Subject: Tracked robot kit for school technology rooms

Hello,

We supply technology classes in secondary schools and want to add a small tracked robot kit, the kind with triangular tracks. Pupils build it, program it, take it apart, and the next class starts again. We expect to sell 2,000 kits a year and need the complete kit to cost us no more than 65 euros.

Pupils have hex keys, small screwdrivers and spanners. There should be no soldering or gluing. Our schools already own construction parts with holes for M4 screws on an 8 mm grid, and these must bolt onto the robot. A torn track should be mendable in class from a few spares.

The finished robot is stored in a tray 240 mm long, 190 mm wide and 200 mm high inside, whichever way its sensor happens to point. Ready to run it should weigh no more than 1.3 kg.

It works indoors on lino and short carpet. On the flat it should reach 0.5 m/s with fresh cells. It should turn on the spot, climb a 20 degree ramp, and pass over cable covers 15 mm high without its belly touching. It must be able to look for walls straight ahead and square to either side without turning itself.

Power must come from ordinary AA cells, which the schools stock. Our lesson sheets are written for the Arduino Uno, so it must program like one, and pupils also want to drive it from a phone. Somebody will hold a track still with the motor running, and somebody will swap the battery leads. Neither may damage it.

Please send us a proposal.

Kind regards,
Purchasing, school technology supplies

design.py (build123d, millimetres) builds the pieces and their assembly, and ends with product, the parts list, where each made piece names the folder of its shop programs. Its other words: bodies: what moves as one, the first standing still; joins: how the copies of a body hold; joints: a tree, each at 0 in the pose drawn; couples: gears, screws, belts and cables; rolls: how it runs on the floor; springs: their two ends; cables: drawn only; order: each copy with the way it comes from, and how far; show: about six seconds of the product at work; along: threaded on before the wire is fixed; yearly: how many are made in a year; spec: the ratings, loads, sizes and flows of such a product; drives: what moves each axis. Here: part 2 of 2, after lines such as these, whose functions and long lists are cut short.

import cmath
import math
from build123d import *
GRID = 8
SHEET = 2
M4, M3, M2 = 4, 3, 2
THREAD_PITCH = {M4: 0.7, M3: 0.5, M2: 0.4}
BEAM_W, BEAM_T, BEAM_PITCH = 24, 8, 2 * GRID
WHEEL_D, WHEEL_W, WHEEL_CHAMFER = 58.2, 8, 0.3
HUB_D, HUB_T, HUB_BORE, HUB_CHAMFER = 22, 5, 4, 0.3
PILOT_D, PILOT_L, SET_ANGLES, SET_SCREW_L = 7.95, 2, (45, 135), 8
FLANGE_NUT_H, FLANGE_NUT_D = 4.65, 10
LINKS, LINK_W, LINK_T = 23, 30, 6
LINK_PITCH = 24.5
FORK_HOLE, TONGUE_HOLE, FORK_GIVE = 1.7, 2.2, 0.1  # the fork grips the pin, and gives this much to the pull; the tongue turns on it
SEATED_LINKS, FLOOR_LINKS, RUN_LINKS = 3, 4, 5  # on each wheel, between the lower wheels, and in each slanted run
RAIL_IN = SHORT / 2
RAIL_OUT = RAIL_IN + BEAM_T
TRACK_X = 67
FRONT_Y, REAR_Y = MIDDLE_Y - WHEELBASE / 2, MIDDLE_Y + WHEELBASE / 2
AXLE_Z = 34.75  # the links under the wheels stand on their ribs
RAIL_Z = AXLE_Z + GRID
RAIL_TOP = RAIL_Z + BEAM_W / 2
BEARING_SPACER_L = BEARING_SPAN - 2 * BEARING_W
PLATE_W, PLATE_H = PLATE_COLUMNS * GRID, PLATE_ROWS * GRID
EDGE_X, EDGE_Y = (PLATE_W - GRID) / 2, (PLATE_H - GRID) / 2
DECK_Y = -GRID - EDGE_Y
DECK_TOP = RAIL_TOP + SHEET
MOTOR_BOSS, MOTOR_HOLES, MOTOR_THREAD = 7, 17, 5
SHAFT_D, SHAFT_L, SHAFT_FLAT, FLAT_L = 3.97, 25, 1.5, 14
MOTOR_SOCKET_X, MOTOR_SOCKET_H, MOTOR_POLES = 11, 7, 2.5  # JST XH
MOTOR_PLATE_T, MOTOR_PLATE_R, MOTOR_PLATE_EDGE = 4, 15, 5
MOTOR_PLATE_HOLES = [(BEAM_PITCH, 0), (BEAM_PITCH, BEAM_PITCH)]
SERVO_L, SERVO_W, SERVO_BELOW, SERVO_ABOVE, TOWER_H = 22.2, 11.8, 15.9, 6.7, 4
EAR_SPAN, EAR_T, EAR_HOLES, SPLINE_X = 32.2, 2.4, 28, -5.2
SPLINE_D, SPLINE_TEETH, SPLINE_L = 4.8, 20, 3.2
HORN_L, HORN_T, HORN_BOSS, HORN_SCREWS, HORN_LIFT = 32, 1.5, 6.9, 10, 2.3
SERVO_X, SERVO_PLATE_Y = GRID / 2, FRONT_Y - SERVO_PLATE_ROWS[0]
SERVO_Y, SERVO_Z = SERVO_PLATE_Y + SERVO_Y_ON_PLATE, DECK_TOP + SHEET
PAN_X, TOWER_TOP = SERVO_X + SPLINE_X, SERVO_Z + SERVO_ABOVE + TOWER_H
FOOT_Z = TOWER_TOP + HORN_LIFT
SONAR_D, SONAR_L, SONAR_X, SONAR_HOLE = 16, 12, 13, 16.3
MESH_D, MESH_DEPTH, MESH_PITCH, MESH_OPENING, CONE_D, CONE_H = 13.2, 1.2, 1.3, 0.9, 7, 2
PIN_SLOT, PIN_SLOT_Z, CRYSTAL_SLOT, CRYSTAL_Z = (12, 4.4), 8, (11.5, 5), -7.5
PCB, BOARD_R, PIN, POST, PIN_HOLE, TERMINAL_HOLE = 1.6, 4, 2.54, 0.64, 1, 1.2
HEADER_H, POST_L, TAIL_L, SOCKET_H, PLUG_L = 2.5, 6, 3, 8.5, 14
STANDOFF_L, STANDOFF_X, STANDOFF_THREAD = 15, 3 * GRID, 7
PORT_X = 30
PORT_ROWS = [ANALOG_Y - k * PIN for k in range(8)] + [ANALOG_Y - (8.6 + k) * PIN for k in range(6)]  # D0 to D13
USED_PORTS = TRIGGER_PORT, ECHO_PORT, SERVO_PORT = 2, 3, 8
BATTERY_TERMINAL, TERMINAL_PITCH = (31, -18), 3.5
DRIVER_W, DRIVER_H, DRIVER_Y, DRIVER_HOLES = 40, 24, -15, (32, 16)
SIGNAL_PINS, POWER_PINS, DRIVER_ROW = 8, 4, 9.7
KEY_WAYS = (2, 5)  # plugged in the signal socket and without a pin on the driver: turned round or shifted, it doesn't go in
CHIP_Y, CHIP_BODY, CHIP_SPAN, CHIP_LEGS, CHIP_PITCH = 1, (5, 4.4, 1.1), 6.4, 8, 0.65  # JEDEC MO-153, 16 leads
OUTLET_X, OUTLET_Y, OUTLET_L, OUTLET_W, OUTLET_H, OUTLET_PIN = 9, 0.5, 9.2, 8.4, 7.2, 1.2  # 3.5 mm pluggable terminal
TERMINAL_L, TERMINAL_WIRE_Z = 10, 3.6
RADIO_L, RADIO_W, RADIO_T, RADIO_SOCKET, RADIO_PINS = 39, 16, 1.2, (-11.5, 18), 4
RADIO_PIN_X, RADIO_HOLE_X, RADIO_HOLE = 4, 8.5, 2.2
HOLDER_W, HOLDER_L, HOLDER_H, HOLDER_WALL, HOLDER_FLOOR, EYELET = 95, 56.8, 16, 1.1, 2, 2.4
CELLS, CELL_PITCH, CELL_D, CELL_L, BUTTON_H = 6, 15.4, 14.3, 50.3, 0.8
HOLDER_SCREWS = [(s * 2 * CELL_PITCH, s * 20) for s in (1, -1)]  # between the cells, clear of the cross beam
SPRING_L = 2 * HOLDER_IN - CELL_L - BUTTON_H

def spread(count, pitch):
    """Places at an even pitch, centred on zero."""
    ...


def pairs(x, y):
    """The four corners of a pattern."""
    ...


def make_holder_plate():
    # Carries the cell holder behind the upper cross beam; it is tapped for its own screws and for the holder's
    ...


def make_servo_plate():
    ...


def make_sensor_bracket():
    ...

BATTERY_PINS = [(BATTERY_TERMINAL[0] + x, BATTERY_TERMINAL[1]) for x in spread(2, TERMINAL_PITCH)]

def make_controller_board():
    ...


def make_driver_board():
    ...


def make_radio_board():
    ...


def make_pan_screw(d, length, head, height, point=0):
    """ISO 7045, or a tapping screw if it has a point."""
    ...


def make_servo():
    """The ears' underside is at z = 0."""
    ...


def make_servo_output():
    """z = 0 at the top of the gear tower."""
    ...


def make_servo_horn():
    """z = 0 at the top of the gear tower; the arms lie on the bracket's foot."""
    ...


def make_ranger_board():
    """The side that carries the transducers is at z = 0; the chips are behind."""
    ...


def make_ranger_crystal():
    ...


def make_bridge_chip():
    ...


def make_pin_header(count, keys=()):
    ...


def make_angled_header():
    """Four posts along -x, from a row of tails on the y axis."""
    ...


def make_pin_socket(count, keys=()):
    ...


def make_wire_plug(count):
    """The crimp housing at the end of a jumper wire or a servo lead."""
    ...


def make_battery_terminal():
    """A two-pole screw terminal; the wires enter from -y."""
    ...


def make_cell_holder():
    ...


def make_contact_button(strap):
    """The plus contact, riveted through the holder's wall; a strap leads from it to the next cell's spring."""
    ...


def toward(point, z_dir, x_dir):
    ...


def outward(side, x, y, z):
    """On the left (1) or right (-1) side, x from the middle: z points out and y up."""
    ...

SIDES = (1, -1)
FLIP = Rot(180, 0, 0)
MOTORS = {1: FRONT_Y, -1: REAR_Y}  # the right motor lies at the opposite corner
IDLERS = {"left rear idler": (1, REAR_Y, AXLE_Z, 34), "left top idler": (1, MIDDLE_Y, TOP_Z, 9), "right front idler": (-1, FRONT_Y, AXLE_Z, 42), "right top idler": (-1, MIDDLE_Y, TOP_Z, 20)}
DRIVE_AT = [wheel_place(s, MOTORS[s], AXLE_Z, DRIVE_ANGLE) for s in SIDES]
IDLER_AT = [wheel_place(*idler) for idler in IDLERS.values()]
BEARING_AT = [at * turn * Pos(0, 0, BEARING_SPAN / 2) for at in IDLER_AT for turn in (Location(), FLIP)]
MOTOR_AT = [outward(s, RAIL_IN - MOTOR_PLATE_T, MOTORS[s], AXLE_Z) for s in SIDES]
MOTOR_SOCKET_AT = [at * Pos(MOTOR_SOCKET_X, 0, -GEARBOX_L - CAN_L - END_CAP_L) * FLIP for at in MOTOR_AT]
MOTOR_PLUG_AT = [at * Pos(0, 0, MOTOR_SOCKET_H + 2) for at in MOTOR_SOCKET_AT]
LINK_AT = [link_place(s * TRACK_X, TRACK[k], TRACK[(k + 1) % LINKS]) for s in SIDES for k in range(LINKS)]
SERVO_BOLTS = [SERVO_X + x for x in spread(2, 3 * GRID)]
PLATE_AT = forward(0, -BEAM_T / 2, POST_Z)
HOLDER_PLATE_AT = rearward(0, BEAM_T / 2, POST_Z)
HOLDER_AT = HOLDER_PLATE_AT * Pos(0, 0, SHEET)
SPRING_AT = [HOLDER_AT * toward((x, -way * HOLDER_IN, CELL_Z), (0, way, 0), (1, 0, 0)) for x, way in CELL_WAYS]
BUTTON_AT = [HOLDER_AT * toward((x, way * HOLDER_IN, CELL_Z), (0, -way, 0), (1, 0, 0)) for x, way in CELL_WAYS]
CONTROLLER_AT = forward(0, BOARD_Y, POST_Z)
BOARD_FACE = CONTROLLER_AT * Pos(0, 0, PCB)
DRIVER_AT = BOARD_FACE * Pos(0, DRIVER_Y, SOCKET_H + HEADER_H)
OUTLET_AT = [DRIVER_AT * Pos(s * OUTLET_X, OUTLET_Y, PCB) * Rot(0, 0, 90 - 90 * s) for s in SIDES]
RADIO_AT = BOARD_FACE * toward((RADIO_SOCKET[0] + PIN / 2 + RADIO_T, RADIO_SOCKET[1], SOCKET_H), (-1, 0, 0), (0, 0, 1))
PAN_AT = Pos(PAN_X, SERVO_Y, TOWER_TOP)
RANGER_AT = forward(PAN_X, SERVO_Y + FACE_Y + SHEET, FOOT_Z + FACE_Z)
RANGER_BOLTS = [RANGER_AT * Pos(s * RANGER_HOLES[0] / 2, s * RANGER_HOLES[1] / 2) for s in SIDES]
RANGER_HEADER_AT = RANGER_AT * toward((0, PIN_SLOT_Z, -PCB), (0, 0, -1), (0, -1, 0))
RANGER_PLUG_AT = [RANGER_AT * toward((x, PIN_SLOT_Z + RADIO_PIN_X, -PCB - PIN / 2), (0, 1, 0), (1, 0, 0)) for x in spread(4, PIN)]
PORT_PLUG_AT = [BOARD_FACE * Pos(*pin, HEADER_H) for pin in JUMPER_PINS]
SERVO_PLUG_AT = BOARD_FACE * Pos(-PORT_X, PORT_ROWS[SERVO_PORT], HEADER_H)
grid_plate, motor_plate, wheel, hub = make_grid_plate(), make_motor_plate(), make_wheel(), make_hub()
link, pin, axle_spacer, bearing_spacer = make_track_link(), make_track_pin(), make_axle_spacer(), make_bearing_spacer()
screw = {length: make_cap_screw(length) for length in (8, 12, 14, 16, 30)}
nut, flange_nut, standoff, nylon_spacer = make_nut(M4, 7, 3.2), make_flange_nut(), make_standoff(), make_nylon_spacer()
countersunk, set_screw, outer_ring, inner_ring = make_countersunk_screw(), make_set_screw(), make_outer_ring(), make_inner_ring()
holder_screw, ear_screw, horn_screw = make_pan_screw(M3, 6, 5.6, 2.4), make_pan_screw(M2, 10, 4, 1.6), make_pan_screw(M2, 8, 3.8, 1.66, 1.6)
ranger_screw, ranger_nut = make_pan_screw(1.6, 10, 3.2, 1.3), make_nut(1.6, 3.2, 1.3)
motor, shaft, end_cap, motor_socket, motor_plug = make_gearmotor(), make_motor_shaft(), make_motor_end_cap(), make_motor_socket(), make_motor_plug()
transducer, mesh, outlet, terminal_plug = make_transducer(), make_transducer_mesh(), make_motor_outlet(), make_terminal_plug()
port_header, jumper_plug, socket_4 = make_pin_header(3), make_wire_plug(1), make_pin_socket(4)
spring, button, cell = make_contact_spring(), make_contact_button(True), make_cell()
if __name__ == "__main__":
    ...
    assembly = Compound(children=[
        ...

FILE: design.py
        *[at * motor_socket for at in MOTOR_SOCKET_AT],  # Motor socket
        *[at * motor_plug for at in MOTOR_PLUG_AT],  # Motor plug
        *[at * Pos(0, 0, RAIL_IN - MOTOR_PLATE_T - TRACK_X) * Rot(0, 0, SET_ANGLES[0]) * shaft for at in DRIVE_AT],  # Motor shaft
        *[at * Pos(x, 0, MOTOR_PLATE_T) * countersunk for at in MOTOR_AT for x in spread(2, MOTOR_HOLES)],  # Motor screw
        *[at * Pos(x, y, MOTOR_PLATE_T + BEAM_T) * screw[12] for at in MOTOR_AT for x, y in MOTOR_PLATE_HOLES],  # Screw M4x12
        *[at * wheel for at in DRIVE_AT + IDLER_AT],  # Wheel
        *[at * Pos(0, 0, -WHEEL_W / 2) * hub for at in DRIVE_AT],  # Hub
        *[at * Pos(x, 0, WHEEL_W / 2) * screw[14] for at in DRIVE_AT for x in (GRID, -GRID)],  # Screw M4x14
        *[at * Pos(0, 0, -(WHEEL_W + HUB_T) / 2) * Rot(0, 0, a) * Rot(0, 90, 0) * Pos(0, 0, r + SET_SCREW_L) * set_screw for at in DRIVE_AT for a, r in zip(SET_ANGLES, (SHAFT_FLAT, SHAFT_D / 2))],  # Set screw
        *[at * outer_ring for at in BEARING_AT],  # Bearing outer ring
        *[at * inner_ring for at in BEARING_AT],  # Bearing inner ring
        *[at * Pos(0, 0, -BEARING_SPACER_L / 2) * bearing_spacer for at in IDLER_AT],  # Bearing spacer
        *[at * axle_spacer for at in BEARING_AT[1::2]],  # Axle spacer
        *[at * screw[30] for at in BEARING_AT[::2]],  # Screw M4x30
        *[outward(s, RAIL_OUT, y, z) * flange_nut for s, y, z, _ in IDLERS.values()],  # Flange nut
        *[outward(s, RAIL_IN, y, z) * FLIP * flange_nut for s, y, z, _ in IDLERS.values()],  # Flange nut
        *[at * link for at in LINK_AT],  # Track link
        *[at * Pos(0, -LINK_PITCH / 2 - FORK_GIVE) * Rot(0, 90, 0) * pin for at in LINK_AT],  # Track pin
        Pos(SERVO_X, SERVO_PLATE_Y, DECK_TOP) * make_servo_plate(),  # Servo plate-1
        *[Pos(x, FRONT_Y, SERVO_Z) * screw[8] for x in SERVO_BOLTS],  # Screw M4x8
        *[Pos(x, FRONT_Y, RAIL_TOP) * FLIP * nut for x in SERVO_BOLTS],  # Nut M4
        Pos(SERVO_X, SERVO_Y, SERVO_Z) * make_servo(),  # Servo-1
        *[Pos(SERVO_X + x, SERVO_Y, SERVO_Z + EAR_T) * ear_screw for x in spread(2, EAR_HOLES)],  # Servo screw
        PAN_AT * make_servo_output(),  # Servo output-1
        PAN_AT * make_servo_horn(),  # Servo horn-1
        PAN_AT * Pos(0, 0, HORN_LIFT + SHEET) * make_pan_screw(M2, 5, 4, 1.6),  # Spline screw-1
        Pos(PAN_X, SERVO_Y, FOOT_Z) * make_sensor_bracket(),  # Sensor bracket-1
        *[Pos(PAN_X + x, SERVO_Y, FOOT_Z) * FLIP * horn_screw for x in (HORN_SCREWS, -HORN_SCREWS)],  # Horn screw
        RANGER_AT * make_ranger_board(),  # Ranger board-1
        *[RANGER_AT * Pos(s * SONAR_X, 0) * transducer for s in SIDES],  # Transducer
        *[RANGER_AT * Pos(s * SONAR_X, 0, SONAR_L - MESH_DEPTH) * mesh for s in SIDES],  # Transducer mesh
        RANGER_AT * Pos(0, CRYSTAL_Z) * make_ranger_crystal(),  # Ranger crystal-1
        RANGER_HEADER_AT * make_angled_header(),  # Ranger header-1
        *[at * Pos(0, 0, SHEET) * ranger_screw for at in RANGER_BOLTS],  # Ranger screw
        *[at * Pos(0, 0, -PCB) * FLIP * ranger_nut for at in RANGER_BOLTS],  # Ranger nut
        *[at * jumper_plug for at in RANGER_PLUG_AT + PORT_PLUG_AT],  # Jumper plug
        *[PLATE_AT * Pos(x, y, SHEET) * standoff for x, y in pairs(STANDOFF_X, EDGE_Y)],  # Standoff
        *[PLATE_AT * Pos(x, y) * FLIP * screw[8] for x, y in pairs(STANDOFF_X, EDGE_Y)],  # Screw M4x8
        CONTROLLER_AT * make_controller_board(),  # Controller board-1
        *[BOARD_FACE * Pos(x, y) * screw[8] for x, y in pairs(STANDOFF_X, EDGE_Y)],  # Screw M4x8
        *[BOARD_FACE * Pos(-PORT_X, PORT_ROWS[row]) * port_header for row in USED_PORTS],  # Port header
        SERVO_PLUG_AT * make_wire_plug(3),  # Servo plug-1
        BOARD_FACE * Pos(*BATTERY_TERMINAL) * make_battery_terminal(),  # Battery terminal-1
        BOARD_FACE * Pos(0, DRIVER_Y + DRIVER_ROW) * make_pin_socket(SIGNAL_PINS, KEY_WAYS),  # Socket 8 way-1
        BOARD_FACE * Pos(0, DRIVER_Y - DRIVER_ROW) * socket_4,  # Socket 4 way-1
        BOARD_FACE * Pos(*RADIO_SOCKET) * Rot(0, 0, 90) * socket_4,  # Socket 4 way-2
        DRIVER_AT * make_driver_board(),  # Driver board-1
        DRIVER_AT * Pos(0, CHIP_Y, PCB) * make_bridge_chip(),  # Bridge chip-1
        DRIVER_AT * Pos(0, DRIVER_ROW) * FLIP * make_pin_header(SIGNAL_PINS, KEY_WAYS),  # Signal header-1
        DRIVER_AT * Pos(0, -DRIVER_ROW) * FLIP * make_pin_header(POWER_PINS),  # Power header-1
        *[at * outlet for at in OUTLET_AT],  # Motor outlet
        *[at * Pos(OUTLET_L, 0) * terminal_plug for at in OUTLET_AT],  # Terminal plug
        RADIO_AT * make_radio_board(),  # Radio board-1
        RADIO_AT * Pos(RADIO_PIN_X, 0, RADIO_T) * make_angled_header(),  # Radio header-1
        HOLDER_PLATE_AT * make_holder_plate(),  # Holder plate-1
        *[PLATE_AT * Pos(x, y) * FLIP * nylon_spacer for x, y in pairs(EDGE_X, EDGE_Y)],  # Nylon spacer
        *[PLATE_AT * Pos(x, y, SHEET) * screw[14] for x, y in pairs(EDGE_X, EDGE_Y)],  # Screw M4x14
        HOLDER_AT * make_cell_holder(),  # Cell holder-1
        *[HOLDER_AT * Pos(x, y, HOLDER_FLOOR) * holder_screw for x, y in HOLDER_SCREWS],  # Holder screw
        *[at * spring for at in SPRING_AT],  # Contact spring
        *[at * button for at in BUTTON_AT[:-1]],  # Contact strap
        BUTTON_AT[-1] * make_contact_button(False),  # Plus contact-1
        *[at * Pos(0, 0, BUTTON_H + CELL_L) * FLIP * cell for at in BUTTON_AT],  # Cell
    ])


# ---------------------------------------------------------------- product


def named(piece, *numbers):
    return [f"{piece}-{n}" for n in numbers]


def upto(piece, last, first=1):
    return named(piece, *range(first, last + 1))


def made(folder, material, finish):
    return {"folder": folder, "material": material, "finish": finish}


def bought(name, material, finish, grams, **more):
    return {"bought": name, "material": material, "finish": finish, "grams": grams, **more}


def tapped(d, start, end):
    return {"male": False, "d": d, "pitch": THREAD_PITCH[d], "from": start, "to": end}


def way(at, x=0, y=0, z=1):
    """A direction of a place, in the product's frame."""
    return [round(v, 4) for v in (at * Pos(x, y, z)).position - at.position]


def spot(at, x=0, y=0, z=0):
    return [round(v, 3) for v in (at * Pos(x, y, z)).position]


def put(copies, direction=None, travel=30):
    return {"put": copies, "from": direction, "travel": travel} if direction else {"put": copies}


def lead(d, colours, starts, route, ends, body="frame"):
    """Wires side by side from the places in starts to those in ends; the route's heights count from the rails' middle."""
    line = [starts[0].position, *(Vector(x, y, RAIL_Z + z) for x, y, z in route), ends[0].position]
    across, wires = ends[-1].position - ends[0].position, [[] for _ in colours]
    for k in range(len(route), 0, -1):
        heading = ((line[k + 1] - line[k]).normalized() + (line[k] - line[k - 1]).normalized()).normalized()
        across = (across - heading * across.dot(heading)).normalized()
        for wire, shift in zip(wires, spread(len(colours), d)):
            wire.insert(0, [body if k == 1 else "frame", spot(Pos(line[k] + across * shift)), [round(v, 3) for v in heading]])
    return [wire_of(d, colour, [body, spot(start), way(start)], *wire, ["frame", spot(end), way(end, z=-1)]) for colour, start, wire, end in zip(colours, starts, wires, ends)]


def wire_of(d, colour, *through):
    return {"d": d, "finish": f"{colour} plastic", "through": list(through)}


RED, BLACK = "#a8182c anodised aluminium", "#1c1c1e anodised aluminium"
GEARMOTOR = "DC gear motor 25 mm, 9 V 1.1 A, 45:1, 188 rpm, shaft 4 x 25 with a flat"
SERVO = "micro servo SG90, 5 V"
RANGER = "ultrasonic sensor module 47 x 21, 40 kHz, 5 V 15 mA"
BEARING = "flanged ball bearing MF84ZZ 4x8x3"
CELL_GRAMS = 23
HOLDER = "battery holder 6 x AA with spring contacts and leads, 9 V"
PIECES = {
    "Long beam": made("long_beam", "aluminium 6063-T6", RED),
    "Short beam": made("short_beam", "aluminium 6063-T6", RED),
    "Beam connector": made("beam_connector", "free-cutting steel 11SMnPb30", "zinc steel"),
    "Joining plate": made("joining_plate", "aluminium 6061-T6", RED),
    "Motor plate": made("motor_plate", "aluminium 6061-T6", RED),
    "Grid plate": made("grid_plate", "aluminium 6061-T6", BLACK),
    "Holder plate": made("holder_plate", "aluminium 6061-T6", BLACK),
    "Servo plate": made("servo_plate", "aluminium 6061-T6", RED),
    "Sensor bracket": made("sensor_bracket", "aluminium 5052-H32", RED),
    "Wheel": made("wheel", "aluminium 6063-T6", RED),
    "Hub": made("hub", "aluminium 6061-T6", RED),
    "Axle spacer": made("axle_spacer", "brass C360", "nickel"),
    "Bearing spacer": made("bearing_spacer", "brass C360", "nickel"),
    "Track link": made("track_link", "silicone", "#26282b rubber"),
    "Track pin": made("track_pin", "stainless steel 304", "stainless steel"),
    "Controller board": made("controller_board", "FR4", "black plastic"),
    "Driver board": made("driver_board", "FR4", "black plastic"),
    "Radio board": made("radio_board", "FR4", "black plastic"),
    **{f"Screw M4x{length}": {"bought": f"ISO4762 M4x{length}", "finish": "nickel"} for length in (8, 12, 14, 16, 30)},
    "Nut M4": {"bought": "ISO4032 M4", "finish": "nickel"},
    "Motor screw": {"bought": "ISO10642 M3x8", "finish": "nickel"},
    "Set screw": {"bought": f"ISO4026 M3x{SET_SCREW_L}"},
    "Holder screw": {"bought": "ISO7045 M3x6", "finish": "nickel"},
    "Servo screw": {"bought": "ISO7045 M2x10", "finish": "nickel"},
    "Spline screw": {"bought": "ISO7045 M2x5", "finish": "nickel"},
    "Horn screw": {"bought": "TAPPING 2x8", "finish": "nickel"},
    "Ranger screw": {"bought": "ISO7045 M1.6x10", "finish": "nickel"},
    "Ranger nut": {"bought": "ISO4032 M1.6", "finish": "nickel"},
    "Flange nut": bought("serrated flange nut DIN 6923 M4", "steel", "nickel", 1.3, threads=[tapped(M4, [0, 0, 0], [0, 0, FLANGE_NUT_H])]),
    "Standoff": bought("insulating standoff M4 x 15, nylon with brass inserts", "PA6", "black plastic", 1.8, threads=[tapped(M4, [0, 0, 0], [0, 0, STANDOFF_THREAD]), tapped(M4, [0, 0, STANDOFF_L], [0, 0, STANDOFF_L - STANDOFF_THREAD])]),
    "Nylon spacer": bought("nylon spacer 7 x 4.2 x 8", "PA6", "black plastic", 0.2),
    "Bearing outer ring": bought(BEARING, "bearing steel 100Cr6", "steel", 0.45),
    "Bearing inner ring": bought(BEARING, "bearing steel 100Cr6", "steel", 0.2),
    "Gearmotor": bought(GEARMOTOR, "steel", "zinc steel", 82, threads=[tapped(M3, [x, 0, 0], [x, 0, -MOTOR_THREAD]) for x in spread(2, MOTOR_HOLES)]),
    "Motor shaft": bought(GEARMOTOR, "steel", "steel", 4),
    "Motor end cap": bought(GEARMOTOR, "PA6", "black plastic", 3.5),
    "Motor socket": bought(GEARMOTOR, "PA6", "#e8e2d4 plastic", 0.5),
    "Motor plug": bought("plug JST XH 2 way, 3 A", "PA6", "#e8e2d4 plastic", 0.2),
    "Servo": bought(SERVO, "PC", "#2440b8 plastic", 8.5),
    "Servo output": bought(SERVO, "acetal (POM)", "white plastic", 0.5, threads=[tapped(M2, [0, 0, SPLINE_L], [0, 0, SPLINE_L - 5])]),
    "Servo horn": bought("double horn for a 4.8 mm spline", "PA6", "white plastic", 0.4),
    "Servo plug": bought("crimp plug 3 way, 2.54 mm", "PA6", "black plastic", 0.4),
    "Ranger board": bought(RANGER, "FR4", "black plastic", 3.6),
    "Transducer": bought(RANGER, "aluminium", "aluminium", 1.9),
    "Transducer mesh": bought(RANGER, "steel", "#202224 paint", 0.1),
    "Ranger crystal": bought(RANGER, "steel", "nickel", 0.5),
    "Ranger header": bought(RANGER, "PA6", "black plastic", 0.3),
    "Jumper plug": bought("crimp plug 1 way, 2.54 mm", "PA6", "black plastic", 0.15),
    "Port header": bought("pin header 1 x 3, 2.54 mm", "PA6", "black plastic", 0.2),
    "Bridge chip": bought("dual H-bridge motor driver DRV8411A, 11 V, 4 A peak", "resin", "black plastic", 0.06),
    "Signal header": bought("pin header 1 x 8, 2.54 mm, keyed: pins 3 and 6 left out", "PA6", "black plastic", 0.5),
    "Power header": bought("pin header 1 x 4, 2.54 mm, 3 A a pin", "PA6", "black plastic", 0.3),
    "Radio header": bought("angled pin header 1 x 4, 2.54 mm", "PA6", "black plastic", 0.3),
    "Socket 8 way": bought("pin socket 1 x 8, 2.54 mm, keyed: ways 3 and 6 plugged", "PA6", "black plastic", 0.7),
    "Socket 4 way": bought("pin socket 1 x 4, 2.54 mm, 3 A a pin", "PA6", "black plastic", 0.4),
    "Motor outlet": bought("pluggable terminal header 2 way, 3.5 mm, 8 A", "PA6", "#f07820 plastic", 0.6),
    "Terminal plug": bought("pluggable screw terminal plug 2 way, 3.5 mm, 8 A", "PA6", "#f07820 plastic", 1.4),
    "Battery terminal": bought("screw terminal 2 way, 3.5 mm, 10 A", "PA6", "#2f8f4e plastic", 1),
    "Cell holder": bought(HOLDER, "ABS", "black plastic", 17),
    "Contact spring": bought(HOLDER, "spring steel", "nickel", 0.2, flexible=True),
    "Contact strap": bought(HOLDER, "brass C260", "nickel", 0.2),
    "Plus contact": bought(HOLDER, "brass C260", "nickel", 0.1),
    "Cell": {"bought": "CELL AA", "grams": CELL_GRAMS},
}

TRACK_LINKS = {1: upto("Track link", LINKS), -1: upto("Track link", 2 * LINKS, LINKS + 1)}
TRACK_PINS = {1: upto("Track pin", LINKS), -1: upto("Track pin", 2 * LINKS, LINKS + 1)}
DRIVEN_LINK = {1: TRACK_LINKS[1][SEATED_LINKS // 2], -1: TRACK_LINKS[-1][-FLOOR_LINKS - 1 - SEATED_LINKS // 2]}
DRIVES = {"left drive": 1, "right drive": 2}
RANGER_UNIT = ["Ranger board-1", "Ranger crystal-1", "Ranger header-1", *upto("Transducer", 2), *upto("Transducer mesh", 2)]
BODIES = {
    "frame": ["Long beam-1"],
    **{f"{name} wheel": [f"Wheel-{n}", f"Hub-{n}", f"Motor shaft-{n}", *named("Set screw", 2 * n - 1, 2 * n), *named("Screw M4x14", 7 + 2 * n, 8 + 2 * n)] for name, n in DRIVES.items()},
    **{f"{name} wheel": [f"Wheel-{n + 2}", *named("Bearing outer ring", 2 * n - 1, 2 * n)] for n, name in enumerate(IDLERS, 1)},
    "head": ["Sensor bracket-1", "Servo output-1", "Servo horn-1", "Spline screw-1", *upto("Horn screw", 2), *RANGER_UNIT, *upto("Ranger screw", 2), *upto("Ranger nut", 2), *upto("Jumper plug", 4)],
}
JOINS = [
    *[[f"Track pin-{n}", f"Track link-{n}", "press"] for n in range(1, 2 * LINKS + 1)],
    *[[f"Cell-{n}", "Cell holder-1", "snap"] for n in range(1, CELLS + 1)],
    *[[part, "Controller board-1", "solder"] for part in [*upto("Port header", 3), *upto("Socket 4 way", 2), "Socket 8 way-1", "Battery terminal-1"]],
    *[[part, "Driver board-1", "solder"] for part in ["Bridge chip-1", "Signal header-1", "Power header-1", *upto("Motor outlet", 2)]],
    ["Radio header-1", "Radio board-1", "solder"],
    ["Signal header-1", "Socket 8 way-1", "press"],
    ["Power header-1", "Socket 4 way-1", "press"],
    ["Radio header-1", "Socket 4 way-2", "press"],
    ["Servo plug-1", "Port header-3", "press"],
    *[[f"Jumper plug-{n}", "Ranger header-1", "press"] for n in range(1, 5)],
    *[[f"Jumper plug-{n}", f"Port header-{row}", "press"] for n, row in zip(range(5, 9), (1, 2, 1, 1))],
    *[[f"Terminal plug-{n}", f"Motor outlet-{n}", "press"] for n in (1, 2)],
    *[[f"Motor plug-{n}", f"Motor socket-{n}", "press"] for n in (1, 2)],
]

LEFT, RIGHT, FRONT, REAR, ABOVE, BELOW = [1, 0, 0], [-1, 0, 0], [0, -1, 0], [0, 1, 0], [0, 0, 1], [0, 0, -1]


def idler_steps(n, out, inward):
    """The idler is built up on its screw, which then goes through the beam."""
    return [
        {"group": f"idler {n}", "steps": [
            put([f"Wheel-{n + 2}"]),
            put([f"Bearing outer ring-{2 * n}", f"Bearing inner ring-{2 * n}"], inward),
            put([f"Bearing spacer-{n}"], out),
            put([f"Bearing outer ring-{2 * n - 1}", f"Bearing inner ring-{2 * n - 1}"], out),
            put([f"Screw M4x30-{n}"], out, 40),
            put([f"Axle spacer-{n}"], inward),
            put([f"Flange nut-{n + 2}"], inward)]},
        put([f"@idler {n}"], out, 40),
        put([f"Flange nut-{n + 6}"], inward, 12),
    ]


def side_steps(n, out, inward):
    """One rail with its motor and wheels, and one post with its plate and idler; n is 1 on the left and 2 on the right."""
    two = (2 * n - 1, 2 * n)
    return [
        {"group": f"motor {n}", "steps": [
            put([f"Gearmotor-{n}", f"Motor shaft-{n}", f"Motor end cap-{n}", f"Motor socket-{n}"]),
            put([f"Motor plate-{n}"], out),
            put(named("Motor screw", *two), out),
            put([f"Motor plug-{n}"], inward)]},
        {"group": f"hub {n}", "steps": [
            put([f"Hub-{n}"]),
            *[put([f"Set screw-{k}"], way(DRIVE_AT[n - 1] * Rot(0, 0, angle), 1, 0, 0), 12) for k, angle in zip(two, SET_ANGLES)]]},
        {"group": f"rail {n}", "steps": [
            put([f"Long beam-{n}"]),
            put([f"@motor {n}"], inward, 40),
            put(named("Screw M4x12", 3 + 2 * n, 4 + 2 * n), out),
            put([f"@hub {n}"], out),
            put([f"Wheel-{n}"], out),
            put(named("Screw M4x14", 7 + 2 * n, 8 + 2 * n), out),
            *idler_steps(two[0], out, inward)]},
        {"group": f"post {n}", "steps": [
            put([f"Short beam-{n}"]),
            put([f"Joining plate-{n}"], out),
            put(named("Screw M4x14", 3 + 2 * n, 4 + 2 * n), out),
            put(named("Nut M4", *two), inward),
            *idler_steps(two[1], out, inward)]},
    ]


def track_steps(side, out):
    links, pins, places = TRACK_LINKS[side], TRACK_PINS[side], LINK_AT[:LINKS] if side > 0 else LINK_AT[LINKS:]
    steps = [put([links[0]], way(places[0], z=-1), 15)]
    for k in range(1, LINKS):
        steps += [put([links[k]], way(places[k], z=-1), 15), put([pins[k]], out, 35)]
    return steps + [put([pins[0]], out, 35)]


ORDER = [
    put(["Short beam-3"]),
    put(named("Beam connector", 1, 2), LEFT),
    put(named("Beam connector", 3, 4), RIGHT),
    put(upto("Screw M4x16", 4), BELOW),
    {"group": "deck", "steps": [
        put(["Grid plate-1"]),
        put(["Servo plate-1"], ABOVE),
        put(named("Screw M4x8", 5, 6), ABOVE),
        put(named("Nut M4", 5, 6), BELOW),
        {"put": ["Servo-1", "Servo output-1"], "path": [[0, 0, 5], [0.8, 0, 0], [0, 0, 25]]},  # held to one end of the window while its lead passes
        put(upto("Servo screw", 2), ABOVE)]},
    put(["@deck"], ABOVE),
    put(upto("Flange nut", 2), ABOVE),
    {"group": "upper beam", "steps": [
        put(["Short beam-4"]),
        put(named("Beam connector", 5, 6), LEFT),
        put(named("Beam connector", 7, 8), RIGHT),
        {"group": "upright plate", "steps": [
            put(["Grid plate-2"]),
            put(upto("Screw M4x8", 10, 7), REAR),
            put(upto("Standoff", 4), FRONT)]},
        put(["@upright plate"], FRONT),
        put(upto("Screw M4x8", 4), FRONT),
        {"group": "holder", "steps": [
            put(["Holder plate-1"]),
            put(["Cell holder-1", *upto("Contact spring", CELLS), *upto("Contact strap", CELLS - 1), "Plus contact-1"], REAR),
            put(upto("Holder screw", 2), REAR),
            put(upto("Nylon spacer", 4), FRONT)]},
        put(["@holder"], REAR),
        put(upto("Screw M4x14", 16, 13), FRONT)]},
    *side_steps(1, LEFT, RIGHT),
    *side_steps(2, RIGHT, LEFT),
    put(["@rail 1"], LEFT, 90),
    put(["@post 1"], LEFT),
    put(named("Screw M4x14", 1, 2), LEFT),
    put(["@upper beam"], RIGHT),
    put(named("Screw M4x12", 1, 2), LEFT),
    put(["@rail 2"], RIGHT, 90),
    put(["@post 2"], RIGHT),
    put(named("Screw M4x14", 3, 4) + named("Screw M4x12", 3, 4), RIGHT),
    {"group": "controller", "steps": [
        put(["Controller board-1"]),
        put([*named("Port header", 1, 3), *upto("Socket 4 way", 2), "Socket 8 way-1", "Battery terminal-1"], FRONT),
        put(["Port header-2"], FRONT)]},
    put(["@controller"], FRONT),
    put(upto("Screw M4x8", 14, 11), FRONT),
    {"group": "driver", "steps": [
        put(["Driver board-1"]),
        put(["Bridge chip-1"], FRONT),
        put(["Signal header-1", "Power header-1"], REAR),
        put(upto("Motor outlet", 2), FRONT),
        put(["Terminal plug-1"], LEFT),
        put(["Terminal plug-2"], RIGHT)]},
    put(["@driver"], FRONT),
    {"group": "radio", "steps": [put(["Radio board-1"]), put(["Radio header-1"], RIGHT)]},
    put(["@radio"], FRONT),
    *[put([plug], FRONT) for plug in ["Servo plug-1", *upto("Jumper plug", 8, 5)]],
    {"group": "sensor", "steps": [
        put(["Sensor bracket-1"]),
        put(["Servo horn-1"], ABOVE),
        put(upto("Horn screw", 2), BELOW),
        put(RANGER_UNIT, REAR),
        put(upto("Ranger screw", 2), FRONT),
        put(upto("Ranger nut", 2), REAR)]},
    put(["@sensor"], ABOVE),
    put(["Spline screw-1"], ABOVE),
    *[put([plug], ABOVE) for plug in upto("Jumper plug", 4)],
    *track_steps(1, LEFT),
    *track_steps(-1, RIGHT),
    put(upto("Cell", CELLS), REAR),
]


def motor_wires(n, side):
    """Under the deck, and up between it and the rail to the driver's plug on the same side."""
    plug, outlet, wires = MOTOR_PLUG_AT[n], OUTLET_AT[n], []
    for k, colour in enumerate(("red", "black")):
        start = plug * Pos(0, spread(2, MOTOR_POLES)[k], -1)
        end = outlet * Pos(OUTLET_L + TERMINAL_L - 2, side * spread(2, TERMINAL_PITCH)[k], TERMINAL_WIRE_Z)
        gap, low = (side * (PLATE_W / 2 + RAIL_IN) / 2, DECK_Y + k * GRID), AXLE_Z + 2 * k
        bend = [-side * 28, MOTORS[side] + side * 22, low]
        under = [0, DECK_Y + k * GRID, low] if side > 0 else [0, GRID * k, low]
        wires.append(wire_of(
            MOTOR_WIRE, colour, ["frame", spot(start), way(start)], ["frame", bend, [0, side, 0]], ["frame", under, [side, min(side, 0) * 0.7, 0]],
            ["frame", [*gap, RAIL_TOP - 3], ABOVE], ["frame", [*gap, DECK_TOP + 3], ABOVE], ["frame", spot(end), way(end, -1, 0, 0)]))
    return wires

def battery_wire(k, colour, contact):
    """Out through the holder's lower wall, under the plates and up into the controller's terminal."""
    start, end = contact, BOARD_FACE * Pos(BATTERY_PINS[k][0], BATTERY_PINS[k][1] - 1, TERMINAL_WIRE_Z)
    x, low = BATTERY_PINS[k][0], RAIL_TOP + 5
    turn = [] if start.position.X > 0 else [["frame", [0, 16, low + 2], LEFT]]
    return wire_of(MOTOR_WIRE, colour, ["frame", spot(start), BELOW], *turn, ["frame", [x - 1, 0, low], FRONT], ["frame", [x, -16, low], FRONT], ["frame", [x, end.position.Y, low + 11], ABOVE], ["frame", spot(end), ABOVE])


# Supply rails
#   9 V, 2.6 A steady and 3.3 A peak, which is what six fresh AA cells give at 5 V: 22 AWG leads to the controller's terminal, a 2.6 A resettable fuse,
#     two pass transistors back to back, which block swapped leads and which the slide switch turns on, and two header pins a pole to the driver.
#     Left and right gear motor, 1.1 A rated and 2.5 A stalled: a bridge each in the driver's chip (4 A peak), left on D5 and D4, right on D6 and D7, by a 22 AWG pair from its orange plug.
#     The chip limits a motor to 2.5 A at first and to its rated 1.1 A within a second, and to less as the cells sag from 6.7 V to 5 V; it cuts out when hot or shorted.
#   5 V, 0.3 A steady and 1 A peak: the controller's 2 A step-down converter, which keeps 4.5 V down to 5 V at the cells. ATmega328P, radio, and the three-pin ports.
#     It is fed through a diode from the 9 V rail, or through a 0.5 A resettable fuse and a diode from USB, which doesn't reach the motors.
#     Pan servo, 0.65 A stalled: port D8, three-wire lead. Ranger, 15 mA: ports D2 (trigger) and D3 (echo), four jumper wires.
#   3.3 V: a regulator on the controller for the Wi-Fi socket, and one on the radio board.
#   There is no brake, encoder, fan or stop button
MOTOR_WIRE, SIGNAL_WIRE = 1.5, 1.2
SERVO_ROUTE = [(-19, -108, 6), (-27, -105, 12), (-35, -101, 17), (-35, -77, 21), (-26, -67, 23), (-19, -59, 20), (-16, -53, 25), (-17, -54, 33), (-15, -53, 39), (-19, -53, 46), (-18, -53, 54), (-7, -51, 57), (0, -50, 61), (-6, -52, 66), (-21, -52, 66)]
JUMPER_ROUTE = [(-1, -114, 91), (-8, -104, 101), (-18, -75, 94), (-26, -58, 82)]
CABLES = [
    *motor_wires(0, 1),
    *motor_wires(1, -1),
    battery_wire(0, "red", BUTTON_AT[-1]),
    battery_wire(1, "black", SPRING_AT[0]),
    *lead(SIGNAL_WIRE, ("orange", "red", "brown"), [toward((SERVO_X - SERVO_L / 2, SERVO_Y + y, SERVO_Z - SERVO_BELOW + 4), RIGHT, REAR) for y in spread(3, SIGNAL_WIRE)], SERVO_ROUTE, [SERVO_PLUG_AT * Pos(-x, 0, PLUG_L - 1) for x in spread(3, PIN)]),
    *lead(SIGNAL_WIRE, ("brown", "red", "orange", "yellow"), [at * Pos(0, 0, PLUG_L - 1) for at in RANGER_PLUG_AT], JUMPER_ROUTE, [at * Pos(0, 0, PLUG_L - 1) for at in PORT_PLUG_AT], "head"),
]

product = {
    "name": "Triangular tracked robot kit",
    "yearly": 2000,
    "pieces": PIECES,
    "bodies": BODIES,
    "joins": JOINS,
    "joints": [
        *[{"name": name, "type": "hinge", "on": "frame", "moves": f"{name} wheel", "at": spot(at), "axis": LEFT} for name, at in zip([*DRIVES, *IDLERS], DRIVE_AT + IDLER_AT)],
        {"name": "pan", "type": "hinge", "on": "frame", "moves": "head", "at": spot(PAN_AT), "axis": ABOVE, "range": [-90, 90]},
    ],
    "couples": [{"follows": name, "drive": "left drive" if side > 0 else "right drive", "between": [f"Wheel-{n}", "Wheel-1" if side > 0 else "Wheel-2"], "belt": DRIVEN_LINK[side]} for n, (name, (side, *_)) in enumerate(IDLERS.items(), 3)],
    "rolls": {"along": FRONT, "wheels": [[name, f"Wheel-{n}"] for name, n in DRIVES.items()]},
    "springs": [{"copy": f"Contact spring-{n}", "from": ["frame", spot(at)], "to": ["frame", spot(at, z=SPRING_L)]} for n, at in enumerate(SPRING_AT, 1)],
    "drives": [
        *[{"joint": name, "by": [f"Gearmotor-{n}", f"Motor shaft-{n}"], "rated": 0.147, "peak": 0.57, "speed": 1130} for name, n in DRIVES.items()],  # the motor's own figures at 9 V; on AA cells both start together with about 0.32
        {"joint": "pan", "by": ["Servo-1", "Servo output-1"], "rated": 0.06, "peak": 0.18, "speed": 500},  # the servo is sold by its stall torque; a third of it stands as rated
    ],
    "cables": CABLES,
    "order": ORDER,
    "show": [
        {"move": {"roll": 200}, "seconds": 1.5},
        {"move": {"pan": 75}, "seconds": 0.8},
        {"move": {"pan": -75}, "seconds": 1.4},
        {"move": {"pan": 0}, "seconds": 0.8},
        {"move": {"roll": 0}, "seconds": 1.5}],
    "spec": {"size": [164, 220.8, 179], "grams": 1028 + CELLS * CELL_GRAMS, "volts": 9},
}
